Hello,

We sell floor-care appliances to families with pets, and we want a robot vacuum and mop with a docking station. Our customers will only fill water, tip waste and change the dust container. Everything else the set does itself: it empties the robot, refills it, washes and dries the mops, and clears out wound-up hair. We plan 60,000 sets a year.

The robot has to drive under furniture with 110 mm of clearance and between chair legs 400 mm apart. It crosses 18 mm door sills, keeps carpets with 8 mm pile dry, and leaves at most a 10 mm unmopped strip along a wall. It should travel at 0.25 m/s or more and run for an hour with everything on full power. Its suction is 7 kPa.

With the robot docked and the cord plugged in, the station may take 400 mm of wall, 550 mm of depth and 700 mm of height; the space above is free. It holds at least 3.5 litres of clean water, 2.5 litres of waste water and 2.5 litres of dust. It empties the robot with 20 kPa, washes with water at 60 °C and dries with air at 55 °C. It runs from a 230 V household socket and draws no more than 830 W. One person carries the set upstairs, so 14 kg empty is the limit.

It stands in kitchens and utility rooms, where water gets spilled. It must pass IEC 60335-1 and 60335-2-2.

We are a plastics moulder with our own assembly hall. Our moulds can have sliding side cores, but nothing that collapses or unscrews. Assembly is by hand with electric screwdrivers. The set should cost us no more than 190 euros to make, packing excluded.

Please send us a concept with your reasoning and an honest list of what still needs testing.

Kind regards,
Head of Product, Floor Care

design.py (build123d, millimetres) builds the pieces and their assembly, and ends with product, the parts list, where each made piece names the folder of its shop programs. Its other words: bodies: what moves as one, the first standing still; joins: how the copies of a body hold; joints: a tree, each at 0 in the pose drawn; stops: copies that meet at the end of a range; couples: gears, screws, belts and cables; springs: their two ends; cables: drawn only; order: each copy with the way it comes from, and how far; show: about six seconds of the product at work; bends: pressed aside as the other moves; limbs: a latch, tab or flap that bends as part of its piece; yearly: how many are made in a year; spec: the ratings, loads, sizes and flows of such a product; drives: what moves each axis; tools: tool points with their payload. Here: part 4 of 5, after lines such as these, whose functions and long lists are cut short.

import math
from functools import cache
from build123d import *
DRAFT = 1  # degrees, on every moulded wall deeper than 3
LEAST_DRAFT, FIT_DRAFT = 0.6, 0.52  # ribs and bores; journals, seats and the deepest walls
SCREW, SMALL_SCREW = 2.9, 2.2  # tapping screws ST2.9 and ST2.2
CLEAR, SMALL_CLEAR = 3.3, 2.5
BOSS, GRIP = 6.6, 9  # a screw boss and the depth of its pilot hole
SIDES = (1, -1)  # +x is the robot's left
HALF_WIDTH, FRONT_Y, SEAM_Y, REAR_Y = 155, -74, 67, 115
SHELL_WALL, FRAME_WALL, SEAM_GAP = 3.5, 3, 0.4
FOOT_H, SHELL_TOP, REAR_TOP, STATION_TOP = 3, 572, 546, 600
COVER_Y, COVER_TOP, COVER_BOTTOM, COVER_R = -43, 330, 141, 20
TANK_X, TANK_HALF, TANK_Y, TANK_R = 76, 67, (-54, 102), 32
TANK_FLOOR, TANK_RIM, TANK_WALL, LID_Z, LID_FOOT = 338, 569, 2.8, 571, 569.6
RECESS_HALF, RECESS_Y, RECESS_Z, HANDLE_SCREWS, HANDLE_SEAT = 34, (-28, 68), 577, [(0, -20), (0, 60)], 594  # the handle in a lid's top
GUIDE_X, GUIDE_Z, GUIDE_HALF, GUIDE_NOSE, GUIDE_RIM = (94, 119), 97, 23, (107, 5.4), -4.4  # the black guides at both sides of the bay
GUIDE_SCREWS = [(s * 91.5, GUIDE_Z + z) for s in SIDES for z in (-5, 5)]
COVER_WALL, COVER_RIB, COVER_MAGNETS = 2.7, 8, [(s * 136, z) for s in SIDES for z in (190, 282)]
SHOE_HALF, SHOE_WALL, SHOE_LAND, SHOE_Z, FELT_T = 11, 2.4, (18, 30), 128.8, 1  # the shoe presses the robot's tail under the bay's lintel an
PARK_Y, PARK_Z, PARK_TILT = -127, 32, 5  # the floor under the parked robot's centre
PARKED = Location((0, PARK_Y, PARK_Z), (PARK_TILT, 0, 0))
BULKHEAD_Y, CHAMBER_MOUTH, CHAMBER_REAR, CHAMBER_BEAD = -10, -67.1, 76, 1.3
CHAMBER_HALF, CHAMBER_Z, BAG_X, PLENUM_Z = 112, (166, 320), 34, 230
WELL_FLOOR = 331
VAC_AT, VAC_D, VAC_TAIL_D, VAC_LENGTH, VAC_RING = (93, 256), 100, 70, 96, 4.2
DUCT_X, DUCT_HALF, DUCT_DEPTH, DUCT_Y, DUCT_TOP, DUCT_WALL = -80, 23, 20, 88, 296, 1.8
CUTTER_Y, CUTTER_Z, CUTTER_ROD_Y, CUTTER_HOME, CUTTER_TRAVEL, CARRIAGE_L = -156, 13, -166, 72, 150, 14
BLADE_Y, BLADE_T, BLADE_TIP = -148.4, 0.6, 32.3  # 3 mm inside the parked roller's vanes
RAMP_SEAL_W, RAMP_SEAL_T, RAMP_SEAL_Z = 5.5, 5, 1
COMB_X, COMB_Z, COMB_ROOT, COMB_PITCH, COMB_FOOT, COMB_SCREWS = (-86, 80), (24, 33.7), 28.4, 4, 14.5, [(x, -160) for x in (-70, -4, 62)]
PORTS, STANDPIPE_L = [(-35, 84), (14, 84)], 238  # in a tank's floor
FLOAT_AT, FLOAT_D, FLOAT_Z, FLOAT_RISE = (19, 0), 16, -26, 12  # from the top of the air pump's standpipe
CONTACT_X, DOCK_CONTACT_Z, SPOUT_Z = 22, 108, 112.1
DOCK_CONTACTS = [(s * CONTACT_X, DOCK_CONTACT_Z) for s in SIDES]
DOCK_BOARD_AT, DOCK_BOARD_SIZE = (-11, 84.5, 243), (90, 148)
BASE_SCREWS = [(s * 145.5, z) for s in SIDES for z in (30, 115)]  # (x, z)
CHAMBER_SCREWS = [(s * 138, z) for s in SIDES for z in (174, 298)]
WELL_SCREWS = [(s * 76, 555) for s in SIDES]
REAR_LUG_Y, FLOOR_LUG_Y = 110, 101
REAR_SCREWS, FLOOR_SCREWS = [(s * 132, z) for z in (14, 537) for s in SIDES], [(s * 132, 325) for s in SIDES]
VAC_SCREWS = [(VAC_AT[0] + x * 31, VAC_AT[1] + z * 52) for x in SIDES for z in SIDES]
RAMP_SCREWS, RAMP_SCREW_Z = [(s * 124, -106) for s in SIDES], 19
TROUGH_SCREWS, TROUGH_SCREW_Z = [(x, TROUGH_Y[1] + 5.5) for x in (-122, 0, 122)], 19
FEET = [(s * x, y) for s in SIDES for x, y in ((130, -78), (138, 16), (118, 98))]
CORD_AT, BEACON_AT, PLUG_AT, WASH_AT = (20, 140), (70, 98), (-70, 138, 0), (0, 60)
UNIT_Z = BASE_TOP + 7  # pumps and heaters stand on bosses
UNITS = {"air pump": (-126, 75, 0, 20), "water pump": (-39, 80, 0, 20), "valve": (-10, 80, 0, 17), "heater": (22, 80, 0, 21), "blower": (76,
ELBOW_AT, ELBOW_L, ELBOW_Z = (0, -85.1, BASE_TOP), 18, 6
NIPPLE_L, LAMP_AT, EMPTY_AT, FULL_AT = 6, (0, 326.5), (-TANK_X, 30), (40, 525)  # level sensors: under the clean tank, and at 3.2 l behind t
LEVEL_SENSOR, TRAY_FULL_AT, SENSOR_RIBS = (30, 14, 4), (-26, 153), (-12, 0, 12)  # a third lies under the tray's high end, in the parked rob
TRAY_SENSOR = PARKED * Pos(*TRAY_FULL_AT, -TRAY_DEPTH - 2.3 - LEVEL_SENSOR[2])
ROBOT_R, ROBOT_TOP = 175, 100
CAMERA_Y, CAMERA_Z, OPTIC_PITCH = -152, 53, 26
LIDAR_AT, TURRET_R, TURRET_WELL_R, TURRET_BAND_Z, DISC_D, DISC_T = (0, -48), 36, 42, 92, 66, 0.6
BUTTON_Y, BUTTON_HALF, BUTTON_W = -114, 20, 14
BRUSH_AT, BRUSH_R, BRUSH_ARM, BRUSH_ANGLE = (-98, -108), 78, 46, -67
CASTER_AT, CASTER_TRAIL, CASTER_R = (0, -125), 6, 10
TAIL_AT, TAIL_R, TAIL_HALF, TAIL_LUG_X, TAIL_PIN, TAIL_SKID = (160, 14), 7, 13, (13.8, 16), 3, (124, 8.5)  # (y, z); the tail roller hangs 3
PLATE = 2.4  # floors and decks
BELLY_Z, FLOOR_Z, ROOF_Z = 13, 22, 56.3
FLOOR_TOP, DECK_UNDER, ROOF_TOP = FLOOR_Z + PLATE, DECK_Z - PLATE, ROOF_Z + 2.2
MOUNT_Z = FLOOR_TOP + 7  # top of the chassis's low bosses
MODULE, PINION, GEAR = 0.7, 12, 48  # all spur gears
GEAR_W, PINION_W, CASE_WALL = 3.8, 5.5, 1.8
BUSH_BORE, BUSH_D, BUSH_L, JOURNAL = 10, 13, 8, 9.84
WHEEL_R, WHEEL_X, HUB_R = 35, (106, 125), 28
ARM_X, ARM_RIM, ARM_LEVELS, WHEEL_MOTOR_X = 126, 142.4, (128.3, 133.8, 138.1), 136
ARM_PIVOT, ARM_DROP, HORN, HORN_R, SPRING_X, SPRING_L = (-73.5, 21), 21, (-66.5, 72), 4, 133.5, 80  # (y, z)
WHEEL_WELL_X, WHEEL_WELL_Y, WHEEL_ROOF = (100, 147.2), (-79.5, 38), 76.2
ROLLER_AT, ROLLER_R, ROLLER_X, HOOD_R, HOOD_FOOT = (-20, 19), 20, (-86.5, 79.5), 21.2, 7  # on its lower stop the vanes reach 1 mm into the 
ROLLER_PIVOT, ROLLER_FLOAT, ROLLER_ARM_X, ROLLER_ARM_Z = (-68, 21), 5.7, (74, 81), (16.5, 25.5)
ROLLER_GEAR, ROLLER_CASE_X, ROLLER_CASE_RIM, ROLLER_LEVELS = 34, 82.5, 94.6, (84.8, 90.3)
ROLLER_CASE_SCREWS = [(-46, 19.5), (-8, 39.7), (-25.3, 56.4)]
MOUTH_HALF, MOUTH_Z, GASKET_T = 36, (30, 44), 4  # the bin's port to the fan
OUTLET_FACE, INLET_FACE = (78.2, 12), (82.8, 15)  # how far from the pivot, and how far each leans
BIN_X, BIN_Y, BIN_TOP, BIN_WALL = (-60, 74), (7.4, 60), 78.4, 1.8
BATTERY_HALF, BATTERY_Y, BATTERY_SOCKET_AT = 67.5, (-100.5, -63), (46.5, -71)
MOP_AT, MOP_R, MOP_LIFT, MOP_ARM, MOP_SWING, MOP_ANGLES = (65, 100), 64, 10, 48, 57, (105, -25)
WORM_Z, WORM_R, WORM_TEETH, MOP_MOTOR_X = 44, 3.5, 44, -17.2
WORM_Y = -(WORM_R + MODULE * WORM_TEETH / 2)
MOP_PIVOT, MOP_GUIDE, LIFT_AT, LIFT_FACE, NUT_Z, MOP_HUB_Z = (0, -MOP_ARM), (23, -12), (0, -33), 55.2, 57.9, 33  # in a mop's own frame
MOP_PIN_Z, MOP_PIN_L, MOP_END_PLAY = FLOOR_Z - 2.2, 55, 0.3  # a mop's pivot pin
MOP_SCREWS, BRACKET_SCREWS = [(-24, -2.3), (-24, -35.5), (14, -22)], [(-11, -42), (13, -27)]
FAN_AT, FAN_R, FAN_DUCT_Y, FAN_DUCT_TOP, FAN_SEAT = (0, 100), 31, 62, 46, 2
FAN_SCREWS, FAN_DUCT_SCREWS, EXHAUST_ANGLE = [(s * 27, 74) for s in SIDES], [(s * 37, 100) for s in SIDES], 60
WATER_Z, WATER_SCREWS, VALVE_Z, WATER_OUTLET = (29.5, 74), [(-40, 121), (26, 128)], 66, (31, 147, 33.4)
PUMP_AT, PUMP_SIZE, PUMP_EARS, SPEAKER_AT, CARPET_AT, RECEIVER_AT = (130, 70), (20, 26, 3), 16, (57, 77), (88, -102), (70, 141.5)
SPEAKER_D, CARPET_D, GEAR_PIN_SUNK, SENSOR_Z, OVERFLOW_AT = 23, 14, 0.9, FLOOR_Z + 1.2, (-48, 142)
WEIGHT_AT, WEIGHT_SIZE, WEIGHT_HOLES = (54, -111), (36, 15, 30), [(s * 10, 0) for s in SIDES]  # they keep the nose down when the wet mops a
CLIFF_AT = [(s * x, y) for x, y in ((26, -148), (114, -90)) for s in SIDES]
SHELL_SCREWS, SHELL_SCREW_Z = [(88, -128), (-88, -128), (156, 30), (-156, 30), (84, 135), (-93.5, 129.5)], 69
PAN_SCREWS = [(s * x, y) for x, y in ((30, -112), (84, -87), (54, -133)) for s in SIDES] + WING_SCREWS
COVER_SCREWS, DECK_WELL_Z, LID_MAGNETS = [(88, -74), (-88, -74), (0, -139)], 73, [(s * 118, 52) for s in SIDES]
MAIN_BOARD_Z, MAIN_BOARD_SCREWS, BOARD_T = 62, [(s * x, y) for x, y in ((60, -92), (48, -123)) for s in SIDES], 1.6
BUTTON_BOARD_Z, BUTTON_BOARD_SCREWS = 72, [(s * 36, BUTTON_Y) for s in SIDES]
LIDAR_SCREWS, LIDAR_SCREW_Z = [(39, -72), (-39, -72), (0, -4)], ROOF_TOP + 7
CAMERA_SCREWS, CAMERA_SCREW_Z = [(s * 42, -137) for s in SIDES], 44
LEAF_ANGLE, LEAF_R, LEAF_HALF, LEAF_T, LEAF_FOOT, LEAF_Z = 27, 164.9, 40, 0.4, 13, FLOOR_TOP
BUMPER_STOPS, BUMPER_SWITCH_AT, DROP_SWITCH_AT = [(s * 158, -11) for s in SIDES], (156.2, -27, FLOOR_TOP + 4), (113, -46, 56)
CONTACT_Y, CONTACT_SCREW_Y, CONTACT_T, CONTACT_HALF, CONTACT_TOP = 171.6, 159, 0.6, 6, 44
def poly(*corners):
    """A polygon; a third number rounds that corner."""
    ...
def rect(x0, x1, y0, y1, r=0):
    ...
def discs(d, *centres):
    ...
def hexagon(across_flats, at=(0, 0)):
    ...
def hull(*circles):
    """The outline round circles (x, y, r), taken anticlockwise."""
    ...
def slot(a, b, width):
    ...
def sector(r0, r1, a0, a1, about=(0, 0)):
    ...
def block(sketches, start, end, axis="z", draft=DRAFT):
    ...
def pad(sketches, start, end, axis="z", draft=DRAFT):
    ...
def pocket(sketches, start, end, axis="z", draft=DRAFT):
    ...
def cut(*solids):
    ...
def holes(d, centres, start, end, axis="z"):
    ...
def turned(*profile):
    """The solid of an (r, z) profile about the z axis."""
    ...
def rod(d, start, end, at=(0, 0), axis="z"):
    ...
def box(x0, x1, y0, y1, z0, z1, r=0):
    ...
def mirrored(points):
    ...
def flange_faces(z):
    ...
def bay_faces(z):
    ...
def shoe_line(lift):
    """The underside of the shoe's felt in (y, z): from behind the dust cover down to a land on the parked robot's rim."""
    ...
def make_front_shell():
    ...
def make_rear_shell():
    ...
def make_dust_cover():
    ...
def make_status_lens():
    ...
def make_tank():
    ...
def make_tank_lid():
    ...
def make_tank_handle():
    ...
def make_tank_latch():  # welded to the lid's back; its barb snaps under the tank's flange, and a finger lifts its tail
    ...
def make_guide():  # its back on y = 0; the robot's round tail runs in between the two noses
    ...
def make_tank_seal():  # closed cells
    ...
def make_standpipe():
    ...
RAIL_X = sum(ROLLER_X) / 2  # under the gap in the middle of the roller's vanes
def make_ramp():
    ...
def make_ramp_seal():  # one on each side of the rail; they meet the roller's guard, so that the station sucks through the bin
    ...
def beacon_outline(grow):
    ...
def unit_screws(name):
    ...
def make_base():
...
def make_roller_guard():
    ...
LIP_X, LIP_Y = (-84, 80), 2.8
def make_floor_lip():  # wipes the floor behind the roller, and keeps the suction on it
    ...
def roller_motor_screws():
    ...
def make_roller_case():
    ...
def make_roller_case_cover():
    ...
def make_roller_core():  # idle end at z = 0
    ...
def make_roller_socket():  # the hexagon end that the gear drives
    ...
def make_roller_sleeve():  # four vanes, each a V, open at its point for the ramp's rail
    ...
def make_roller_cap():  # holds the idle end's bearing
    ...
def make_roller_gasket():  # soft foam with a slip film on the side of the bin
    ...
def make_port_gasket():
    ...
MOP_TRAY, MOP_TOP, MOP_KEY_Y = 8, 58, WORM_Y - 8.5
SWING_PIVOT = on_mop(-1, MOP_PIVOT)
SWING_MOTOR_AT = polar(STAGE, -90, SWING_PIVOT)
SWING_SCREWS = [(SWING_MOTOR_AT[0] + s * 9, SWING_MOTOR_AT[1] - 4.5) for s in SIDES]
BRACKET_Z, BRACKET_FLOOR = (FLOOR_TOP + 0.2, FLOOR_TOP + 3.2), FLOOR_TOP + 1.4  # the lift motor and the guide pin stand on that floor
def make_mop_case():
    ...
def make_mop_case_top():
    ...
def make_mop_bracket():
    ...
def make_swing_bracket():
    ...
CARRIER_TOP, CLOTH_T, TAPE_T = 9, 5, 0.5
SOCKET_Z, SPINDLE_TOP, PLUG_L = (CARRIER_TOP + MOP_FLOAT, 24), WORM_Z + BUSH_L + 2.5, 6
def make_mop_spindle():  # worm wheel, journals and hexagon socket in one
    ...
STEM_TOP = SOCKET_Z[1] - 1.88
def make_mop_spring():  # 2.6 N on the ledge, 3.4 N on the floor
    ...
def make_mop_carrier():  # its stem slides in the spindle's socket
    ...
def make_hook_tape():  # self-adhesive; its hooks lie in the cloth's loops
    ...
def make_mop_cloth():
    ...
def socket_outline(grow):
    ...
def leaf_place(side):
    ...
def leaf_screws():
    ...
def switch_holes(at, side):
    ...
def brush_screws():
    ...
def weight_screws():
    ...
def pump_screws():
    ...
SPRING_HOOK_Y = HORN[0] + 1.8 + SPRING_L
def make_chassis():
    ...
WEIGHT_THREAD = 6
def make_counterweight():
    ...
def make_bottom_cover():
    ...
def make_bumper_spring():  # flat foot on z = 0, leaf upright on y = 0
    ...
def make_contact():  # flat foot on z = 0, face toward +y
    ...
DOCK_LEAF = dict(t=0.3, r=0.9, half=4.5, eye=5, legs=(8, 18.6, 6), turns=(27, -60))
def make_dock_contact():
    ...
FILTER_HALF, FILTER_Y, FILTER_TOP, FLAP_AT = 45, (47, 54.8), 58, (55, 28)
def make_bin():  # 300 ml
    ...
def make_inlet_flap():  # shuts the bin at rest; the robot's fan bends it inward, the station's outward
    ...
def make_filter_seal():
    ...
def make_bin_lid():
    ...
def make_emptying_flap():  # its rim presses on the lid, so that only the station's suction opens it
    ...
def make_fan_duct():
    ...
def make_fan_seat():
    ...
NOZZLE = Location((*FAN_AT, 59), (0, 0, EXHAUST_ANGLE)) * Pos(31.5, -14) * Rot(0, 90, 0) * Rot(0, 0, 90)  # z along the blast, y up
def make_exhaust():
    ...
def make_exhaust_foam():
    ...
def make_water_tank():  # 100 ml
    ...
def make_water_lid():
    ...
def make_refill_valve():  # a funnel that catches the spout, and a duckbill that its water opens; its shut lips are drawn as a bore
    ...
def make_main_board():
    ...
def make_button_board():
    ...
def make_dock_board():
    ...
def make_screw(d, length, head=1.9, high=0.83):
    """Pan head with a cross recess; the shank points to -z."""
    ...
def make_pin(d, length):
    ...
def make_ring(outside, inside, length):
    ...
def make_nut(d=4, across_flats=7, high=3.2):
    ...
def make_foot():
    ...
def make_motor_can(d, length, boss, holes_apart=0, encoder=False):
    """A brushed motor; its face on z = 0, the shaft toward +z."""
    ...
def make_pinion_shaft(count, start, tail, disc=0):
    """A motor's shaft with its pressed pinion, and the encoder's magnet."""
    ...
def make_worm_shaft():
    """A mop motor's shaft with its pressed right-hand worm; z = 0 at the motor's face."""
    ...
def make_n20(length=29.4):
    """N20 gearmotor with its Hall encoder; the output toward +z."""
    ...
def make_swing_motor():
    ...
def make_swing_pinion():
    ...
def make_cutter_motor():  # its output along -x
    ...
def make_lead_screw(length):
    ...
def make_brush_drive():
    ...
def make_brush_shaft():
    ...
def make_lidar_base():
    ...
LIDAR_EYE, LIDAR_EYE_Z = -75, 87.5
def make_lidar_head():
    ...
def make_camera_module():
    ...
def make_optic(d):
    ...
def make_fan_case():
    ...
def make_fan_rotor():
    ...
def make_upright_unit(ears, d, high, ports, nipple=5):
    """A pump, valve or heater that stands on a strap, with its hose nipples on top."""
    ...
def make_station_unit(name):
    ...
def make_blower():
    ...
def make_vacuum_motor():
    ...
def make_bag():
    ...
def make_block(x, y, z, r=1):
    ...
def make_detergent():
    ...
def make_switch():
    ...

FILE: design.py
def make_switch_lever(reach, rise):
    with BuildPart() as part:
        pad(poly((-6.2, -3.25), (-4.5, -3.25), (reach, -3.25 - rise), (reach, -3.5 - rise), (-4.55, -3.5), (-6.2, -3.5)), 1, 4.8, draft=0)
    return part.part


def make_receiver():
    with BuildPart() as part:
        pad(slot((0, 0), (0, 6), 9), 0, 2)
        box(-5, 5, 4, 9.5, 2, 11, 1)
        holes(CLEAR, [(0, 0)], 0, 2)
    return part.part


def make_lamp():
    with BuildPart() as part:
        add(turned((0, 0), (2.9, 0), (2.9, 1), (2.5, 1), (2.5, 8.6, 2.4), (0, 8.6)))
        pad([rect(s * 1, s * 1.5, -0.25, 0.25) for s in SIDES], 0, -4, draft=0)
    return part.part


def make_drain_elbow():  # a rubber socket that grips the tray's spigot, with a nipple toward +y
    with BuildPart() as part:
        rod(17, 0, 19)
        rod(8, 0, ELBOW_L, (0, ELBOW_Z), "y")
        holes(8.6, [(0, 0)], 2, 19)
        holes(6, [(0, ELBOW_Z)], 0, ELBOW_L, "y")
    return part.part


def make_wash_nozzle():  # a jet past the tail roller toward each mop
    with BuildPart() as part:
        add(turned((1.2, -9), (1.9, -9), (2.2, -5), (3.15, -4.5), (3.15, 0), (5, 0), (5, 3.5), (0, 3.5), (0, 1), (1.2, 1)))
        cut(*[Rot(0, s * 65, 0) * block(discs(1.2), 0, 8, draft=0) for s in SIDES])
    return part.part


def make_battery_socket():  # the pack plugs into it from below; its blades are left out
    with BuildPart() as part:
        pad(socket_outline(0) - socket_outline(-1), 1, ROOF_Z - ROOF_TOP, draft=0)
    return part.part


def make_cord_grip():  # its cap screws a collet down on the cord
    with BuildPart() as part:
        add(turned((3.5, -8), (8, -8), (8, 3.5), (7.6, 3.5), (7.6, 5.5), (10.6, 5.5), (10.6, 19), (7.6, 25), (3.5, 25)))
        pad(hexagon(19) - discs(15), 0, 3.5, draft=0)
    return part.part


def make_well_seal():  # keeps what is spilled at the tanks from the mains side
    with BuildPart() as part:
        pad((deck_plan(WELL_GAP - 2) - deck_plan(WELL_GAP)) & rect(-160, 160, BULKHEAD_Y - 15, REAR_Y), REAR_TOP - FRAME_WALL, REAR_TOP, draft=0)
    return part.part


def make_shoe_felt():  # the robot's rim slides on it
    with BuildPart() as part:
        pad(poly(*shoe_line(0), *reversed(shoe_line(FELT_T))), 1 - SHOE_HALF, SHOE_HALF - 1, "x", 0)
    return part.part


def make_float_cage():  # on its pipe's top; the ball shuts the seat, through which the air pump sucks
    ball = FLOAT_D / 2
    seat_z, floor = FLOAT_Z + FLOAT_RISE + math.sqrt(ball ** 2 - 4 ** 2), FLOAT_Z - ball
    with BuildPart() as part:
        pad(hull((0, 0, 7), (*FLOAT_AT, ball + 2.2)), seat_z, 7, draft=0)
        rod(FLOAT_D + 4.4, floor - 1.5, seat_z, FLOAT_AT)
        holes(FLOAT_D + 0.8, [FLOAT_AT], floor, seat_z)
        pocket([sector(ball, ball + 3, a + 15, a + 75, FLOAT_AT) for a in range(0, 360, 90)], floor, seat_z - 1, draft=0)
        holes(10.05, [(0, 0)], seat_z, 0)
        holes(8, [(0, 0), FLOAT_AT], seat_z, 1.5)
        pocket(slot((0, 0), FLOAT_AT, 8), 1.5, 5.5, draft=0)
    return part.part


def make_float_ball():
    with BuildPart() as part:
        Sphere(FLOAT_D / 2)
    return part.part


def make_beacon():  # its flange on y = 0
    with BuildPart() as part:
        pad(beacon_outline(0), 0, -4, "y", 0)
        pad(beacon_outline(2), 0, 6, "y", 0)
    return part.part


def make_plug():  # CEE 7/17
    with BuildPart() as part:
        pad(rect(-17, 17, 0, 16, 6), 0, 30, "x", 3)
        pad(discs(4.8, *[(s * 9.5, 8) for s in SIDES]), 0, -19, "x", 0)
    return part.part


# ---------------------------------------------------------------- places
def down(points, z, frame=PARKED):
    """Places with +z up: a screw there points down."""
    return [frame * Location((x, y, z)) for x, y in points]


def up(points, z, frame=PARKED):
    return [frame * Location((x, y, z), (180, 0, 0)) for x, y in points]


def facing(points, y, way):
    """Places at (x, z) in the station, with +z toward the rear (1) or the front (-1)."""
    return [Location((x, y, z), (-90 * way, 0, 0)) for x, z in points]


def across(side, x, at, angle=0):
    """A place at (y, z) in the robot, with +z outward on that side."""
    return PARKED * Plane((side * x, *at), x_dir=(0, side, 0), z_dir=(side, 0, 0)).location * Rot(0, 0, angle if side > 0 else 180 - angle)


def switch_place(at, side):
    flip = Location((0, 0, 5.8), (0, 180, 0)) if side < 0 else Location()
    return PARKED * Pos(side * at[0], *at[1:]) * flip


def mop(side, point=(0, 0), z=0):
    return PARKED * mop_place(side) * Pos(*point, z)


STATION = Location()
MOP_MOTOR = Pos(MOP_MOTOR_X, WORM_Y, WORM_Z) * Plane.YZ.location
THIRD_ANGLE = meshed(AXLE, 0, GEAR, THIRD_AT, PINION)
SECOND_ANGLE = meshed(THIRD_AT, THIRD_ANGLE, GEAR, SECOND_AT, PINION)
ROLLER_CLUSTER_ANGLE = meshed(ROLLER_AT, 0, ROLLER_GEAR, ROLLER_CLUSTER_AT, PINION)
HOUSING_Y = BULKHEAD_Y + FRAME_WALL
CARRIAGE = Pos(CUTTER_HOME, 0, 0)
FLOAT_VALVE = Pos(*well_ports()[1], WELL_FLOOR + 1 + STANDPIPE_L)
FULL_SENSOR = Location((FULL_AT[0], TANK_Y[1] + 1 + FRAME_WALL - (REAR_TOP - FULL_AT[1]) * math.tan(math.radians(DRAFT)), FULL_AT[1]), (-90 - DRAFT, 0, 0))
BEACON_Y = bay_faces(BEACON_AT[1] - 6)[1]
DOCK_LEAF_Y, DOCK_NUT_Y = bay_faces(DOCK_CONTACT_Z)
LIFT_SCREW_L, CUTTER_SCREW_L = 17, CUTTER_MOTOR_X - CUTTER_ENDS[0] + 2.4

SCREWS = {
    "Screw": {
        "base": [facing([p], flange_faces(p[1])[1], 1)[0] for p in BASE_SCREWS], "chamber": facing(CHAMBER_SCREWS, COVER_Y, -1), "well": facing(WELL_SCREWS, FRONT_Y + SHELL_WALL + GRIP + FRAME_WALL, 1),
        "rear": facing(REAR_SCREWS, REAR_LUG_Y + 2.4, 1) + facing(FLOOR_SCREWS, FLOOR_LUG_Y + 2.4, 1), "housing": facing(VAC_SCREWS, HOUSING_Y + 2.5, 1), "units": down([p for u in UNITS for p in unit_screws(u)], UNIT_Z + 2, STATION),
        "ramp": up(RAMP_SCREWS, RAMP_SCREW_Z - 2.4, STATION), "trough": up(TROUGH_SCREWS, TROUGH_SCREW_Z - 2.4, STATION),
        "guides": [facing([p], bay_faces(p[1])[1], 1)[0] for p in GUIDE_SCREWS], **{f"handle {s}": down(HANDLE_SCREWS, HANDLE_SEAT + 2.4, Pos(s * TANK_X, 0)) for s in SIDES},
        "shell": up(SHELL_SCREWS, SHELL_SCREW_Z - 2.4), "pan": up(PAN_SCREWS, FLOOR_Z - PLATE), "top cover": up(COVER_SCREWS, DECK_WELL_Z), "lidar": down(LIDAR_SCREWS, LIDAR_SCREW_Z + 2),
        "camera": down(CAMERA_SCREWS, CAMERA_SCREW_Z + 2), "floor units": down(brush_screws() + pump_screws() + [RECEIVER_AT], MOUNT_Z + 2), "ducts": down(FAN_DUCT_SCREWS + WATER_SCREWS, MOUNT_Z + PLATE),
        "fan": down(FAN_SCREWS, FAN_DUCT_TOP + FAN_SEAT + 2), **{f"wheel {s}": [across(s, WHEEL_X[0] + HUB_SEAT - 2, AXLE) * Rot(180, 0, 0)] for s in SIDES}},
    "Short screw": {
        "bumper stops": up(BUMPER_STOPS, FLOOR_Z), "contacts": down(mirrored([(CONTACT_X, CONTACT_SCREW_Y)]), FLOOR_TOP + CONTACT_T)},
    "Board screw": {
        "dock board": facing(dock_board_screws(), DOCK_BOARD_AT[1] + BOARD_T, 1), "main board": down(MAIN_BOARD_SCREWS, MAIN_BOARD_Z + BOARD_T), "button board": up(BUTTON_BOARD_SCREWS, BUTTON_BOARD_Z)},
    "Deep screw": {"turret": up(turret_screws(), DECK_WELL_Z), "bracket": up([on_mop(1, p) for p in BRACKET_SCREWS], FLOOR_Z)},
    "Small screw": {
        "cutter motor": down(CUTTER_SCREWS, CUTTER_Z, STATION), "swing motor": down(SWING_SCREWS, MOUNT_Z + 1),
        "roller cover": [across(1, ROLLER_CASE_RIM + 1.6, ROLLER_CASE_SCREWS[2])], **{f"arm {s}": [across(s, ARM_RIM + CASE_WALL, p) for p in ARM_SCREWS] for s in SIDES},
        **{f"keeper {s}": [mop(s, z=STEM_TOP)] for s in SIDES}},
    "Stub screw": {"leaves": down(leaf_screws(), LEAF_Z + LEAF_T), "blade": facing([(CUTTER_HOME, BLADE_SCREW[1])], BLADE_Y + BLADE_T / 2, 1), "comb": up(COMB_SCREWS, COMB_Z[0], STATION)},
    "Switch screw": {"drop switches": up([p for s in SIDES for p in switch_holes(DROP_SWITCH_AT, s)], DROP_SWITCH_AT[2]),
                     "bumper switches": down([p for s in SIDES for p in switch_holes(BUMPER_SWITCH_AT, s)], BUMPER_SWITCH_AT[2] + 5.8)},
    "Case screw": {f"mop {s}": [mop(s, p, WORM_Z + MOP_TRAY) for p in MOP_SCREWS] for s in SIDES},
    "Long screw": {"roller case": [across(1, ROLLER_CASE_RIM + 1.6, p) for p in ROLLER_CASE_SCREWS[:2]]},
    "Motor screw": {"roller motor": [across(1, ROLLER_CASE_X + CASE_WALL, p) for p in roller_motor_screws()],
                    **{f"wheel motor {s}": [across(s, WHEEL_MOTOR_X + 1.7, p) for p in wheel_motor_screws()] for s in SIDES},
                    **{f"mop motor {s}": [mop(s, (MOP_MOTOR_X + 1.7, MOP_KEY_Y), WORM_Z) * Plane.YZ.location] for s in SIDES}},
}


def every(kind):
    return [place for group in SCREWS[kind].values() for place in group]


def screws(*groups):
    """The names of the screws in these groups."""
    return [f"{kind}-{k + 1}" for kind in SCREWS for k, group in enumerate(g for g, places in SCREWS[kind].items() for place in places) if group in groups]


if __name__ == "__main__":
    tank, tank_lid, tank_seal, port_seal, standpipe, motor_ring = make_tank(), make_tank_lid(), make_tank_seal(), make_port_seal(), make_standpipe(), make_motor_ring()
    cluster, wheel_gear, bush, hub, tyre, spring = make_cluster_gear(), make_wheel_gear(), make_bush(), make_hub(), make_tyre(), make_wheel_spring()
    mop_case, mop_case_top, spindle, carrier, cloth = make_mop_case(), make_mop_case_top(), make_mop_spindle(), make_mop_carrier(), make_mop_cloth()
    wheel_motor, wheel_rotor, mop_motor, worm = make_motor_can(24.4, 31, 10, 17, True), make_pinion_shaft(PINION, ARM_LEVELS[2] - WHEEL_MOTOR_X, 34.5, 12), make_motor_can(24.4, 31, 6.4, 17), make_worm_shaft()
    lift_motor, lift_screw, nut, switch, gasket, tuft, leaf, contact = make_n20(), make_lead_screw(LIFT_SCREW_L), make_nut(), make_switch(), make_port_gasket(), make_tuft(), make_bumper_spring(), make_contact()
    handle, latch, guide, tape, mop_spring, weight = make_tank_handle(), make_tank_latch(), make_guide(), make_hook_tape(), make_mop_spring(), make_counterweight()
    ramp_seal = make_ramp_seal()
    brush = PARKED * Location((*BRUSH_AT, 0), (0, 0, BRUSH_ANGLE))
    caster = PARKED * Pos(CASTER_AT)
    lidar = PARKED * Pos(LIDAR_AT)
    roller = across(1, ROLLER_X[0], ROLLER_AT)
    unit = lambda name: Pos(*UNITS[name][:2], UNIT_Z)
    assembly = Compound(children=[
        STATION * make_front_shell(),  # Front shell-1
        STATION * make_rear_shell(),  # Rear shell-1
        STATION * make_dust_cover(),  # Dust cover-1
        STATION * make_status_lens(),  # Status lens-1
        STATION * make_ramp(),  # Ramp-1
        STATION * make_base(),  # Base-1
        STATION * make_bag_chamber(),  # Bag chamber-1
        STATION * make_tank_well(),  # Tank well-1
        *[Pos(s * TANK_X, 0) * tank for s in SIDES],  # Tank
        *[Pos(s * TANK_X, 0) * tank_lid for s in SIDES],  # Tank lid
        *[Pos(s * TANK_X, 0) * handle for s in SIDES],  # Tank handle
        *[Pos(s * TANK_X, 0) * latch for s in SIDES],  # Tank latch
        STATION * make_well_seal(),  # Well seal-1
        FLOAT_VALVE * make_float_cage(),  # Float cage-1
        FLOAT_VALVE * Pos(*FLOAT_AT, FLOAT_Z) * make_float_ball(),  # Float ball-1
        *[Location((0, bay_faces(GUIDE_Z)[0], GUIDE_Z), (-FIT_DRAFT, 0, 0)) * Rot(0, turn, 0) * guide for turn in (0, 180)],  # Guide
        *[Pos(s * TANK_X, 0, LID_Z + 0.5) * tank_seal for s in SIDES],  # Tank seal
        *[Pos(*p, WELL_FLOOR) * port_seal for p in well_ports()],  # Port seal
        *[Pos(*p, WELL_FLOOR + 1) * standpipe for p in well_ports()[:3]],  # Standpipe
        Pos(*well_ports()[3], WELL_FLOOR + 1) * make_ring(10, 4, 14),  # Tank valve-1
        *[place * make_block(*LEVEL_SENSOR) for place in (FULL_SENSOR, Pos(*EMPTY_AT, WELL_FLOOR + FRAME_WALL), TRAY_SENSOR)],  # Level sensor
        facing([(0, 0)], FRONT_Y + COVER_WALL + 4, -1)[0] * make_cover_gasket(),  # Cover gasket-1
        *[place * make_pin(8, 3) for way in (-1, 1) for place in facing(COVER_MAGNETS, COVER_Y, way)],  # Cover magnet
        *[place * make_pin(6, 3) for place in down(LID_MAGNETS, 76) + down(LID_MAGNETS, 79.1)],  # Magnet
        STATION * make_bag(),  # Dust bag-1
        Pos((BAG_X + 2 + CHAMBER_HALF) / 2, -41, CHAMBER_Z[0] + 0.55) * make_detergent(),  # Detergent-1
        facing([BAG_SWITCH_AT], CHAMBER_REAR, -1)[0] * make_block(13, 7, 4.9),  # Bag switch-1
        facing([VAC_AT], HOUSING_Y, 1)[0] * make_motor_housing(),  # Motor housing-1
        facing([VAC_AT], HOUSING_Y + VAC_RING, 1)[0] * make_vacuum_motor(),  # Suction motor-1
        *[facing([VAC_AT], y, 1)[0] * motor_ring for y in (HOUSING_Y, HOUSING_Y + VAC_LENGTH + 2 * VAC_RING - 5)],  # Motor ring
        facing([VAC_AT], BULKHEAD_Y, -1)[0] * make_motor_filter(),  # Motor filter-1
        facing([VAC_AT], REAR_Y - SHELL_WALL, -1)[0] * make_vent_foam(),  # Vent foam-1
        Pos(DUCT_X, 0) * make_duct_left(),  # Duct left-1
        Pos(DUCT_X, 0) * make_duct_right(),  # Duct right-1
        Plane(DOCK_BOARD_AT, x_dir=(-1, 0, 0), z_dir=(0, 1, 0)).location * make_dock_board(),  # Dock board-1
        unit("air pump") * make_station_unit("air pump"),  # Air pump-1
        unit("water pump") * make_station_unit("water pump"),  # Water pump-1
        unit("valve") * make_station_unit("valve"),  # Valve-1
        unit("heater") * make_station_unit("heater"),  # Water heater-1
        unit("doser") * make_station_unit("doser"),  # Detergent pump-1
        unit("blower") * make_blower(),  # Dryer-1
        *[Pos(x, DOCK_LEAF_Y, z) * make_dock_contact() for x, z in DOCK_CONTACTS],  # Dock contact
        *[place * make_nut(3, 5.5, 2.4) for place in facing(DOCK_CONTACTS, DOCK_NUT_Y, 1)],  # Terminal nut
        facing([(0, SPOUT_Z)], bay_faces(SPOUT_Z)[0], -1)[0] * make_spout(),  # Spout-1
        Pos(0, BEACON_Y) * make_beacon(),  # Beacon-1
        facing([LAMP_AT], HOUSING_Y + 1, -1)[0] * make_lamp(),  # Status lamp-1
        facing([CORD_AT], REAR_Y, 1)[0] * make_cord_grip(),  # Cord grip-1
        facing([CORD_AT], REAR_Y - SHELL_WALL, -1)[0] * make_nut(16, 20, 4.5),  # Cord grip nut-1
        Pos(PLUG_AT) * make_plug(),  # Plug-1
        *[Pos(*p, FOOT_H) * make_foot() for p in FEET],  # Foot
        PARKED * make_tray(),  # Tray-1
        Pos(ELBOW_AT) * make_drain_elbow(),  # Drain elbow-1
        STATION * make_trough(),  # Trough-1
        CARRIAGE * make_carriage(),  # Carriage-1
        Plane((CUTTER_HOME, COMB_Y, 0), x_dir=(-1, 0, 0), z_dir=(0, 1, 0)).location * make_blade(),  # Blade-1
        Pos(0, COMB_Y, COMB_Z[0]) * make_comb(),  # Comb-1
        *[PARKED * Location((RAIL_X, ROLLER_AT[0], RAMP_SEAL_Z), (0, 0, turn)) * ramp_seal for turn in (0, 180)],  # Ramp seal
        STATION * make_shoe_felt(),  # Shoe felt-1
        facing([WASH_AT], bay_faces(WASH_AT[1])[0], -1)[0] * make_wash_nozzle(),  # Wash nozzle-1
        Pos(CUTTER_MOTOR_X, CUTTER_Y, CUTTER_Z) * make_cutter_motor(),  # Cutter motor-1
        Location((CUTTER_MOTOR_X, CUTTER_Y, CUTTER_Z), (0, -90, 0)) * make_lead_screw(CUTTER_SCREW_L),  # Cutter screw-1
        Pos(CUTTER_ENDS[0] - 3, CUTTER_ROD_Y, CUTTER_Z) * Plane.YZ.location * make_pin(3, 170),  # Guide rod-1
        *[place * nut for place in (*[mop(s, LIFT_AT, NUT_Z) for s in SIDES], Pos(CUTTER_HOME - CARRIAGE_L / 2, CUTTER_Y, CUTTER_Z) * Plane.YZ.location)],  # Nut
        PARKED * make_chassis(),  # Chassis-1
        PARKED * make_bottom_cover(),  # Bottom cover-1
        PARKED * make_upper_shell(),  # Upper shell-1
        PARKED * make_top_cover(),  # Top cover-1
        PARKED * make_lid(),  # Lid-1
        PARKED * make_button(),  # Button-1
        PARKED * make_bumper(),  # Bumper-1
        PARKED * make_bumper_strip(),  # Bumper strip-1
        PARKED * make_window(),  # Window-1
        *[PARKED * leaf_place(s) * leaf for s in SIDES],  # Bumper spring
        lidar * make_turret_cap(),  # Turret cap-1
        lidar * Pos(0, 0, ROBOT_TOP - DISC_T) * make_turret_disc(),  # Turret disc-1
        lidar * make_lidar_base(),  # Lidar base-1
        lidar * make_lidar_head(),  # Lidar head-1
        lidar * Rot(0, 0, LIDAR_EYE) * Pos(28, 0, LIDAR_EYE_Z) * Plane.YZ.location * make_pin(6, 4.2),  # Lidar lens-1
        PARKED * Pos(0, CAMERA_Y) * make_camera_module(),  # Camera module-1
        *[PARKED * place * make_optic(12) for place in facing(mirrored([(OPTIC_PITCH, CAMERA_Z)]), CAMERA_Y + 2, -1)],  # Side optic
        PARKED * facing([(0, CAMERA_Z)], CAMERA_Y + 2, -1)[0] * make_optic(8),  # Camera lens-1
        brush * make_side_brush(),  # Side brush-1
        *[brush * Rot(0, 0, a) * tuft for a in (0, 120, 240)],  # Tuft
        brush * make_brush_shaft(),  # Brush shaft-1
        *[place * make_screw(3, 6, 1.87, 0.8) for place in (brush * Location((0, 0, 10.4), (180, 0, 0)), *facing(DOCK_CONTACTS, DOCK_LEAF_Y - DOCK_LEAF["t"], -1), *up(weight_screws(), FLOOR_Z))],  # Machine screw
        PARKED * Pos(BRUSH_AT) * make_brush_drive(),  # Brush drive-1
        caster * make_caster_fork(),  # Caster fork-1
        caster * Pos(0, 0, FLOOR_Z + 1) * make_pin(4, 20),  # Caster stem-1
        caster * Pos(0, CASTER_TRAIL, CASTER_R) * Plane.YZ.location * make_caster_roller(),  # Caster roller-1
        caster * Pos(-11, CASTER_TRAIL, CASTER_R) * Plane.YZ.location * make_pin(3, 22),  # Caster axle-1
        across(1, 0, TAIL_AT) * make_tail_roller(),  # Tail roller-1
        across(1, -TAIL_LUG_X[1], TAIL_AT) * make_pin(TAIL_PIN, 2 * TAIL_LUG_X[1]),  # Tail axle-1
        PARKED * make_left_arm(),  # Left arm-1
        PARKED * make_right_arm(),  # Right arm-1
        PARKED * make_left_arm_cover(),  # Left arm cover-1
        PARKED * make_right_arm_cover(),  # Right arm cover-1
        *[across(s, WHEEL_WELL_X[0] + 0.9, ARM_PIVOT) * make_pin(4, 32) for s in SIDES],  # Arm pin
        *[across(s, ARM_LEVELS[0], AXLE) * wheel_gear for s in SIDES],  # Wheel gear
        *[across(s, x, at, angle) * cluster for s in SIDES for x, at, angle in ((ARM_LEVELS[1], THIRD_AT, THIRD_ANGLE), (ARM_LEVELS[2], SECOND_AT, SECOND_ANGLE))],  # Cluster gear
        across(1, ROLLER_LEVELS[1], ROLLER_CLUSTER_AT, ROLLER_CLUSTER_ANGLE) * cluster,  # Cluster gear-5
        *[across(s, ARM_X + GEAR_PIN_SUNK, at) * make_pin(2, 16) for s in SIDES for at in (THIRD_AT, SECOND_AT)],  # Gear pin
        *[across(s, WHEEL_MOTOR_X, WHEEL_MOTOR_AT, 135) * wheel_motor for s in SIDES],  # Wheel motor
        *[across(s, WHEEL_MOTOR_X, WHEEL_MOTOR_AT, meshed(SECOND_AT, SECOND_ANGLE, GEAR, WHEEL_MOTOR_AT, PINION)) * wheel_rotor for s in SIDES],  # Wheel rotor
        *[across(s, WHEEL_X[0], AXLE) * hub for s in SIDES],  # Hub
        *[across(s, WHEEL_X[0], AXLE) * tyre for s in SIDES],  # Tyre
        *[PARKED * Location((s * SPRING_X, SPRING_HOOK_Y, HORN[1]), (90, 0, 0)) * spring for s in SIDES],  # Wheel spring
        *[across(s, ARM_LEVELS[0] - 0.3 - BUSH_L, AXLE) * bush for s in SIDES],  # Bush
        *[mop(s, z=z) * bush for s in SIDES for z in (WORM_Z - 2.3 - BUSH_L, WORM_Z + 2.3)],  # Bush
        across(1, ROLLER_LEVELS[0] - 0.3 - BUSH_L, ROLLER_AT) * bush,  # Bush-7
        PARKED * make_roller_frame(),  # Roller frame-1
        PARKED * make_roller_guard(),  # Roller guard-1
        PARKED * make_roller_case(),  # Roller case-1
        PARKED * make_roller_case_cover(),  # Roller case cover-1
        *[across(s, ROLLER_ARM_X[0] + 1, ROLLER_PIVOT) * make_pin(4, 14) for s in SIDES],  # Frame pin
        across(1, ROLLER_CASE_X + GEAR_PIN_SUNK, ROLLER_CLUSTER_AT) * make_pin(2, 12),  # Roller gear pin-1
        across(1, ROLLER_LEVELS[0], ROLLER_AT) * make_roller_gear(),  # Roller gear-1
        across(1, ROLLER_CASE_X, ROLLER_MOTOR_AT, 33) * make_motor_can(27.7, 46, 10, 16),  # Roller motor-1
        across(1, ROLLER_CASE_X, ROLLER_MOTOR_AT, meshed(ROLLER_CLUSTER_AT, ROLLER_CLUSTER_ANGLE, GEAR, ROLLER_MOTOR_AT, PINION)) * make_pinion_shaft(PINION, ROLLER_LEVELS[1] - ROLLER_CASE_X, 45),  # Roller rotor-1
        roller * make_roller_core(),  # Roller core-1
        roller * make_roller_socket(),  # Roller socket-1
        roller * Rot(0, 0, 45) * make_roller_sleeve(),  # Roller sleeve-1
        roller * Pos(0, 0, -6.4) * make_pin(4, 16),  # Roller pin-1
        across(1, CAP_X + 0.3, ROLLER_AT) * make_roller_cap(),  # Roller cap-1
        across(1, CAP_X + 2.9, ROLLER_AT) * make_ring(9, 5.6, 4),  # Bearing outer-1
        across(1, CAP_X + 2.9, ROLLER_AT) * make_ring(5.6, 4, 4),  # Bearing inner-1
        PARKED * face_plane(OUTLET_FACE).location * make_roller_gasket(),  # Roller gasket-1
        PARKED * Pos(0, LIP_Y, HOOD_FOOT - PLATE) * make_floor_lip(),  # Floor lip-1
        PARKED * facing([(0, 0)], FAN_DUCT_Y, -1)[0] * gasket,  # Port gasket-1
        mop(1) * make_mop_bracket(),  # Mop bracket-1
        mop(-1) * make_swing_bracket(),  # Swing bracket-1
        *[mop(s, MOP_PIVOT, MOP_PIN_Z) * make_pin(5, MOP_PIN_L) for s in SIDES],  # Mop pivot
        *[mop(s, MOP_GUIDE, BRACKET_FLOOR) * make_pin(4, 40) for s in SIDES],  # Mop guide
        *[mop(s) * mop_case for s in SIDES],  # Mop case
        *[mop(s) * mop_case_top for s in SIDES],  # Mop case top
        *[mop(s) * spindle for s in SIDES],  # Mop spindle
        *[mop(s) * MOP_MOTOR * mop_motor for s in SIDES],  # Mop motor
        *[mop(s) * MOP_MOTOR * worm for s in SIDES],  # Worm
        *[mop(s, LIFT_AT, LIFT_FACE) * lift_motor for s in SIDES],  # Lift motor
        *[mop(s, LIFT_AT, LIFT_FACE) * lift_screw for s in SIDES],  # Lift screw
        *[mop(s, z=SOCKET_Z[1]) * make_pin(5, 3) for s in SIDES],  # Mop magnet
        *[mop(s, z=SOCKET_Z[1] + 3) * mop_spring for s in SIDES],  # Mop spring

        *[mop(s, z=SPINDLE_TOP - PLUG_L) * make_pin(6, PLUG_L) for s in SIDES],  # Spindle plug
        *[mop(s, z=CLOTH_T - TAPE_T) * tape for s in SIDES],  # Hook tape
        *[mop(s) * carrier for s in SIDES],  # Mop carrier
        *[mop(s) * cloth for s in SIDES],  # Mop cloth
        up([SWING_MOTOR_AT], MOUNT_Z)[0] * make_swing_motor(),  # Swing motor-1
        up([SWING_MOTOR_AT], MOUNT_Z)[0] * Rot(0, 0, -meshed(SWING_PIVOT, MOP_ANGLES[1], GEAR, SWING_MOTOR_AT, PINION)) * make_swing_pinion(),  # Swing pinion-1
        PARKED * make_bin(),  # Bin-1
        PARKED * make_bin_lid(),  # Bin lid-1
        PARKED * face_plane(INLET_FACE, BIN_WALL).location * make_inlet_flap(),  # Inlet flap-1
        *[place * weight for place in down(mirrored([WEIGHT_AT]), FLOOR_TOP)],  # Counterweight
        down([FLAP_AT], BIN_TOP)[0] * make_emptying_flap(),  # Emptying flap-1
        PARKED * facing([(0, 0)], FILTER_Y[1] + GASKET_T, -1)[0] * make_filter_seal(),  # Filter seal-1
        down([BATTERY_SOCKET_AT], ROOF_TOP)[0] * make_battery_socket(),  # Battery socket-1
        down([(0, sum(FILTER_Y) / 2)], FLOOR_TOP + BIN_WALL)[0] * make_block(2 * FILTER_HALF - 0.4, FILTER_Y[1] - FILTER_Y[0], FILTER_TOP - FLOOR_TOP - BIN_WALL),  # Filter-1
        PARKED * make_fan_duct(),  # Fan duct-1
        down([FAN_AT], FAN_DUCT_TOP)[0] * make_fan_seat(),  # Fan seat-1
        PARKED * Pos(FAN_AT) * make_fan_case(),  # Fan case-1
        PARKED * Pos(FAN_AT) * make_fan_rotor(),  # Fan rotor-1
        PARKED * NOZZLE * make_exhaust(),  # Exhaust-1
        PARKED * NOZZLE * Pos(0, 0, 20) * make_exhaust_foam(),  # Exhaust foam-1
        PARKED * make_water_tank(),  # Water tank-1
        PARKED * make_water_lid(),  # Water lid-1
        PARKED * facing([(0, VALVE_Z)], 163.4, 1)[0] * make_refill_valve(),  # Refill valve-1
        down([PUMP_AT], MOUNT_Z)[0] * make_upright_unit([(0, s * PUMP_EARS) for s in SIDES], *PUMP_SIZE, 3),  # Dosing pump-1
        down([(0, sum(BATTERY_Y) / 2)], BELLY_Z + 2)[0] * make_block(2 * BATTERY_HALF, BATTERY_Y[1] - BATTERY_Y[0], ROOF_Z - BELLY_Z - 2.2, 3),  # Battery-1
        down([(0, 0)], MAIN_BOARD_Z)[0] * make_main_board(),  # Main board-1
        down([(0, BUTTON_Y)], BUTTON_BOARD_Z)[0] * make_button_board(),  # Button board-1
        down([SPEAKER_AT], FLOOR_TOP)[0] * make_pin(SPEAKER_D, 6),  # Speaker-1
        down([CARPET_AT], SENSOR_Z)[0] * make_pin(CARPET_D, 9),  # Carpet sensor-1
        *[place * make_block(16, 8, 7) for place in down(CLIFF_AT, SENSOR_Z)],  # Cliff sensor
        down([RECEIVER_AT], MOUNT_Z)[0] * make_receiver(),  # Dock receiver-1
        *[switch_place(at, s) * switch for at in (BUMPER_SWITCH_AT, DROP_SWITCH_AT) for s in SIDES],  # Switch
        *[switch_place(at, s) * make_switch_lever(9, 4.4) for at in (BUMPER_SWITCH_AT, DROP_SWITCH_AT) for s in SIDES],  # Switch lever
        *[PARKED * Pos(s * CONTACT_X, CONTACT_Y, FLOOR_TOP) * contact for s in SIDES],  # Contact
        *[place * make_screw(SCREW, 9.5) for place in every("Screw")],  # Screw
        *[place * make_screw(SCREW, 6.5) for place in every("Short screw")],  # Short screw
        *[place * make_screw(SMALL_SCREW, 6.5) for place in every("Small screw")],  # Small screw
        *[place * make_screw(SMALL_SCREW, 5) for place in every("Stub screw")],  # Stub screw
        *[place * make_screw(SMALL_SCREW, 6) for place in every("Board screw")],  # Board screw
        *[place * make_screw(SMALL_SCREW, 8) for place in every("Deep screw")],  # Deep screw
        *[place * make_screw(SMALL_SCREW, 12) for place in every("Switch screw")],  # Switch screw
        *[place * make_screw(SMALL_SCREW, 13) for place in every("Case screw")],  # Case screw
        *[place * make_screw(SMALL_SCREW, 19) for place in every("Long screw")],  # Long screw
        *[place * make_screw(2.5, 5, 2, 0.84) for place in every("Motor screw")],  # Motor screw
    ])


# ---------------------------------------------------------------- product
def at(x, y, z):
    """A point of the parked robot."""
    return [round(c, 3) for c in (PARKED * Pos(x, y, z)).position]


def way(x, y, z):
    """A direction of the parked robot."""
    return [round(c, 6) for c in (Rot(PARK_TILT, 0, 0) * Pos(x, y, z)).position]


def copies(name, first, last=None):
    return [f"{name}-{k}" for k in (range(first, last + 1) if last else range(1, first + 1))]


def made(material, finish, *names, **more):
    return {name: {"folder": name.lower().replace(" ", "_"), "material": material, "finish": finish, **more} for name in names}


def bought(what, finish=None, **grams):
    """The parts of one unit, each with its mass."""
    return {name.replace("_", " "): {"bought": what, "finish": finish or "black plastic", "grams": g} for name, g in grams.items()}


def thread(male, d, pitch, start, end, x=0):
    return {"male": male, "d": d, "pitch": pitch, "from": [x, 0, start], "to": [x, 0, end]}


def hinge(name, on, moves, point, axis, **more):
    return {"name": name, "type": "hinge", "on": on, "moves": moves, "at": point, "axis": axis, **more}


def slide(name, on, moves, point, axis, travel, **more):
    return {"name": name, "type": "slide", "on": on, "moves": moves, "at": point, "axis": axis, "range": [0, travel], **more}


def put(names, start=None, travel=40):
    names = [names] if isinstance(names, str) else names
    return {"put": names, "from": start, "travel": travel} if start else {"put": names}


def group(name, *steps, start=None, travel=40, **more):
    """A sub-assembly, and the step that fits it."""
    steps = [step for item in steps for step in (item if isinstance(item, list) else [item])]
    return [{"group": name, "steps": steps}, put("@" + name, start, travel) | more]


WHITE, BLACK, GREY = "#f6f6f6 plastic", "#141414 plastic", "dark grey plastic"
UP, DOWN, AHEAD, ASTERN = way(0, 0, 1), way(0, 0, -1), way(0, -1, 0), way(0, 1, 0)
ABOVE, BELOW, FRONT, BACK, LEFT, RIGHT = [0, 0, 1], [0, 0, -1], [0, -1, 0], [0, 1, 0], [1, 0, 0], [-1, 0, 0]
HANDS = {1: ("left", 1), -1: ("right", 2)}  # a side's name, and the number of its copies
LEAVE = round(PARK_Z / math.sin(math.radians(PARK_TILT)))  # from the contacts until the wheels are on the floor
PAST_SHOE, STEEPEST = 64, 12  # so far out the shoe lets the tail go and the caster reaches the floor; the robot's pitch there
ON_FLOOR = {"travel.slide": LEAVE, "travel.turn": -PARK_TILT}
M4_PITCH = 0.7
LIDAR, CAMERA = "360 degree lidar with its motor 5 V 2 W", "camera module 5 V 1.5 W with two line lasers and lamp"

PIECES = {
    **made("PC-ABS V0", WHITE, "Front shell", "Rear shell"),
    **made("PC-ABS", WHITE, "Upper shell", "Top cover", "Lid", "Button", "Turret cap", "Bumper", "Bumper strip"),
    **made("PC-ABS", BLACK, "Dust cover", "Ramp", "Tank", "Tank lid", "Tank handle", "Tank latch", "Left arm", "Right arm", "Left arm cover", "Right arm cover", "Roller frame", "Roller guard", "Roller case", "Roller case cover"),
    **made("ABS", BLACK, "Trough", "Roller core", "Roller socket", "Mop carrier", "Fan duct"),
    **made("PC-ABS V0", BLACK, "Base", "Bag chamber", "Tank well", "Chassis", "Bottom cover"),
    **made("ABS", "clear", "Bin", "Bin lid", "Water tank", "Water lid"),
    **made("PC", BLACK, "Status lens", "Window"),
    **made("PP", GREY, "Duct left", "Duct right", "Tray", "Exhaust"),
    **made("PP V0", GREY, "Motor housing"),
    **made("PVC", GREY, "Standpipe"),
    **made("PA6", BLACK, "Side brush", "Caster fork", "Mop case", "Mop case top", "Mop bracket", "Swing bracket", "Carriage"),
    **made("PA6", "natural plastic", "Wheel gear", "Roller gear"),
    **made("acetal (POM)", "white plastic", "Cluster gear", "Mop spindle"),
    **made("acetal (POM)", BLACK, "Hub", "Caster roller", "Tail roller", "Roller cap", "Guide"),
    **made("rubber NR", "black rubber", "Tyre"),
    **made("rubber NR", "dark grey rubber", "Roller sleeve"),
    **made("silicone", "grey rubber", "Port seal", "Spout", "Refill valve", "Emptying flap"),
    **made("rubber EPDM", "black rubber", "Motor ring", "Floor lip", "Inlet flap"),
    **made("foam", "black foam", "Cover gasket", "Tank seal", "Ramp seal", "Filter seal", "Motor filter", "Vent foam", "Port gasket", "Roller gasket", "Fan seat", "Exhaust foam"),
    **made("felt", "light grey felt", "Mop cloth"),
    **made("fabric", "black fabric", "Hook tape"),
    **made("mild steel S235", "zinc steel", "Counterweight"),
    **made("stainless steel 304", "stainless steel", "Mop spring"),
    **made("sintered bronze", "bronze", "Bush"),
    **made("aluminium 5052-H32", "aluminium", "Turret disc"),
    **made("stainless steel 420", "stainless steel", "Blade", "Comb"),
    **made("stainless spring steel 301", "stainless steel", "Bumper spring", flexible=True),
    **made("phosphor bronze", "nickel", "Dock contact", flexible=True),
    **made("brass C260", "nickel", "Contact"),
    **made("spring steel", "steel", "Wheel spring"),
    **made("FR4", "green", "Main board", "Button board", "Dock board"),
    **bought("370 motor 14.4 V 4 W with steel pinion and Hall encoder", "zinc steel", Wheel_motor=55, Wheel_rotor=3),
    **bought("385 motor 14.4 V 10 W with steel pinion", "zinc steel", Roller_motor=85, Roller_rotor=3),
    **bought("370 motor 14.4 V 8 W with steel worm", "zinc steel", Mop_motor=52, Worm=3),
    **bought("N20 gear motor 12 V 50:1 with M4 screw and Hall encoder", "brass", Lift_motor=11, Lift_screw=2),
    **bought("N20 gear motor 12 V 298:1 with bracket, pinion and Hall encoder", "brass", Swing_motor=13, Swing_pinion=2),
    **bought("sealed N20 gear motor 12 V 10:1 with bracket, M4 screw and Hall encoder", "brass", Cutter_motor=14, Cutter_screw=15),
    **bought("gear motor 14.4 V 2 W 50:1", Brush_drive=46, Brush_shaft=3),
    **bought("brushless blower motor 14.4 V 25 W 7 kPa with driver", Fan_case=85, Fan_rotor=55),
    **bought(LIDAR, Lidar_base=125),
    **bought(LIDAR, "#e0400c plastic", Lidar_head=55),
    **bought(LIDAR, "#101418 plastic", Lidar_lens=0.2),
    **bought(CAMERA, Camera_module=48, Camera_lens=0.2),
    **bought(CAMERA, "#5a5d63 plastic", Side_optic=0.3),
    **bought("lithium-ion battery 14.4 V 6.4 Ah, 8 x 18650, with protection board, thermistor and plug", "blue plastic", Battery=420),
    **bought("three-pole blade socket 7 A", Battery_socket=1),
    **bought("peristaltic pump 5 V 1 W with two outlets", Dosing_pump=32),
    **bought("speaker 8 ohm 1 W", Speaker=9),
    **bought("ultrasonic carpet sensor 3.3 V", Carpet_sensor=4),
    **bought("infrared cliff sensor 3.3 V", Cliff_sensor=2),
    **bought("infrared docking module 3.3 V with two receivers and a sender", Dock_receiver=1.5),
    **bought("infrared beacon module 3.3 V with a left and a right coded beam and a receiver", Beacon=3),
    **bought("float shut-off valve for a 10 mm pipe", "white plastic", Float_cage=6, Float_ball=0.8),
    **bought("self-adhesive closed-cell foam strip 3 x 2", "black foam", Well_seal=1),
    **bought("self-adhesive polyester felt strip 20 x 1", "black felt", Shoe_felt=0.4),
    **bought("lever microswitch 30 V 0.1 A", Switch=0.6, Switch_lever=0.1),
    **bought("pleated HEPA filter 90 x 32 x 8", "white plastic", Filter=9),
    **bought("tuft of nylon bristles", Tuft=0.3),
    **bought("suction motor 230 V 800 W with thermal cut-out", "zinc steel", Suction_motor=950),
    **bought("diaphragm air pump 12 V 5 W", Air_pump=70),
    **bought("diaphragm water pump 12 V 5 W, anti-siphon type, shut at rest up to 20 kPa", Water_pump=85),
    **bought("three-way solenoid valve 12 V 2 W", Valve=45),
    **bought("peristaltic pump 12 V 2 W", Detergent_pump=45),
    **bought("flow heater 230 V 700 W, double insulated, with thermostat and thermal fuse", Water_heater=160),
    **bought("blower 12 V 3 W with PTC heater 230 V 70 W, thermostat and thermal fuse", Dryer=150),
    **bought("capacitive level sensor 3.3 V", Level_sensor=3),
    **bought("plunger switch 30 V 0.1 A", Bag_switch=1),
    **bought("spring check valve 10 mm", "white plastic", Tank_valve=1),
    **bought("detergent cartridge 150 ml", "white plastic", Detergent=170),
    **bought("dust bag 3 l with card collar", "white fabric", Dust_bag=32),
    **bought("rubber elbow for a 10 mm spigot and an 8 mm hose", "black rubber", Drain_elbow=4),
    **bought("twin-jet washer nozzle", Wash_nozzle=0.5),
    **bought("cable gland M16 x 1.5 with strain relief for 7 mm cord", Cord_grip=7),
    **bought("nylon lock nut M16 x 1.5 for a cable gland", Cord_grip_nut=1),
    **bought("plug CEE 7/17 250 V 16 A", Plug=30),
    "Guide rod": {"bought": "ground stainless shaft 3 h8 x 170", "material": "stainless steel 304", "finish": "stainless steel"},
    # The raised grooves that lock these pins in plastic aren't drawn
    **{name: {"bought": f"grooved pin ISO 8745 {size}", "material": "steel", "finish": "steel"} for name, size in
       {"Frame pin": "4x14", "Roller pin": "4x16"}.items()},
    "Tail axle": {"bought": "stainless centre-grooved pin ISO 8742 3x32", "material": "stainless steel 303", "finish": "stainless steel"},
    # The machine and motor screws come with a locking patch, which their names leave out
    **{name: {"bought": size} for name, size in {
        "Screw": "TAPPING 2.9x9.5", "Short screw": "TAPPING 2.9x6.5", "Small screw": "TAPPING 2.2x6.5", "Stub screw": "TAPPING 2.2x5", "Board screw": "TAPPING 2.2x6", "Deep screw": "TAPPING 2.2x8",
        "Switch screw": "TAPPING 2.2x12", "Case screw": "TAPPING 2.2x13", "Long screw": "TAPPING 2.2x19", "Motor screw": "ISO7045 M2.5x5", "Machine screw": "ISO7045 M3x6", "Terminal nut": "ISO4032 M3", "Nut": "ISO4032 M4",
        "Caster stem": "ISO2338 4x20", "Arm pin": "ISO2338 4x32", "Gear pin": "ISO2338 2x16", "Caster axle": "ISO2338 3x22", "Mop pivot": "ISO2338 5x55", "Mop guide": "ISO2338 4x40", "Spindle plug": "ISO2338 6x6",
        "Roller gear pin": "ISO2338 2x12", "Bearing outer": "BEARING 684", "Bearing inner": "BEARING 684",
        "Magnet": "MAGNET 6x3", "Cover magnet": "MAGNET 8x3", "Mop magnet": "MAGNET 5x3", "Foot": "FOOT 12x3", "Status lamp": "LED 5"}.items()},
}
PIECES["Wheel motor"]["threads"] = PIECES["Mop motor"]["threads"] = [thread(False, 2.5, 0.45, 0, -3.5, s * 8.5) for s in SIDES]
PIECES["Roller motor"]["threads"] = [thread(False, 2.5, 0.45, 0, -3.5, s * 8) for s in SIDES]
PIECES["Brush shaft"]["threads"] = [thread(False, 3, 0.5, 12.2, 19)]
PIECES["Lift screw"]["threads"] = [thread(True, 4, M4_PITCH, 0.3, LIFT_SCREW_L)]
PIECES["Cutter screw"]["threads"] = [thread(True, 4, M4_PITCH, 0.3, CUTTER_SCREW_L)]
PIECES["Switch lever"].update(flexible=True, material="stainless spring steel 301", finish="stainless steel")
PIECES["Tuft"].update(flexible=True, material="PA6")
PIECES["Dust bag"].update(material="fabric")
PIECES["Cord grip"].update(material="PA6", threads=[thread(True, 16, 1.5, 0, -8)])
PIECES["Cord grip nut"].update(material="PA6", threads=[thread(False, 16, 1.5, 0, 4.5)])
PIECES["Counterweight"]["threads"] = [thread(False, 3, 0.5, 0, WEIGHT_THREAD, x) for x, y in WEIGHT_HOLES]
PIECES["Well seal"].update(material="foam")
PIECES["Shoe felt"].update(material="felt")
PIECES["Drain elbow"].update(material="rubber EPDM")

BODIES = {
    "station": ["Base-1"],
    "cutter": ["Carriage-1", "Blade-1", "Nut-3", *screws("blade")],
    "cutter screw": ["Cutter screw-1"],
    "float ball": ["Float ball-1"],
    "robot": ["Chassis-1", "Bottom cover-1", "Upper shell-1", "Top cover-1", "Lid-1", "Button-1", "Turret cap-1", "Turret disc-1", "Lidar base-1", "Camera module-1", "Camera lens-1", "Brush drive-1",
              "Mop bracket-1", "Mop pivot-1", "Mop guide-1", "Lift motor-1", "Swing motor-1", "Bin-1", "Bin lid-1", "Emptying flap-1", "Filter-1", "Filter seal-1", "Battery socket-1", "Inlet flap-1", "Fan duct-1", "Port gasket-1", "Fan seat-1", "Fan case-1",
              "Exhaust-1", "Exhaust foam-1", "Water tank-1", "Water lid-1", "Refill valve-1", "Dosing pump-1", "Battery-1", "Main board-1", "Button board-1", "Speaker-1", "Carpet sensor-1", "Dock receiver-1",
              *copies("Side optic", 2), *copies("Magnet", 4), *copies("Counterweight", 2), *copies("Machine screw", 4, 7), *copies("Bumper spring", 2), *copies("Arm pin", 2), *copies("Wheel spring", 2), *copies("Cliff sensor", 4), *copies("Switch", 4),
              *copies("Switch lever", 4), *copies("Contact", 2),
              *screws("shell", "pan", "top cover", "lidar", "camera", "floor units", "ducts", "fan", "bumper stops", "main board", "contacts", "turret", "button board", "swing motor", "bracket", "leaves",
                      "drop switches", "bumper switches")],
    "bumper": ["Bumper-1", "Bumper strip-1", "Window-1"],
    "lidar": ["Lidar head-1", "Lidar lens-1"],
    "fan": ["Fan rotor-1"],
    "side brush": ["Side brush-1", "Brush shaft-1", "Machine screw-1", *copies("Tuft", 3)],
    "caster": ["Caster fork-1", "Caster stem-1", "Caster axle-1"],
    "caster roller": ["Caster roller-1"],
    "tail roller": ["Tail roller-1", "Tail axle-1"],
    "roller frame": ["Roller frame-1", "Roller guard-1", "Roller case-1", "Roller case cover-1", "Roller gear pin-1", "Roller motor-1", "Roller cap-1", "Bearing outer-1", "Bush-7", "Roller gasket-1", "Floor lip-1",
                     *copies("Frame pin", 2), *screws("roller cover", "roller case", "roller motor")],
    "roller": ["Roller core-1", "Roller socket-1", "Roller sleeve-1", "Roller pin-1", "Bearing inner-1", "Roller gear-1"],
    "roller cluster": ["Cluster gear-5"],
    "roller rotor": ["Roller rotor-1"],
    "swing bracket": ["Swing bracket-1", "Mop pivot-2", "Mop guide-2", "Lift motor-2"],
    "swing pinion": ["Swing pinion-1"],
}
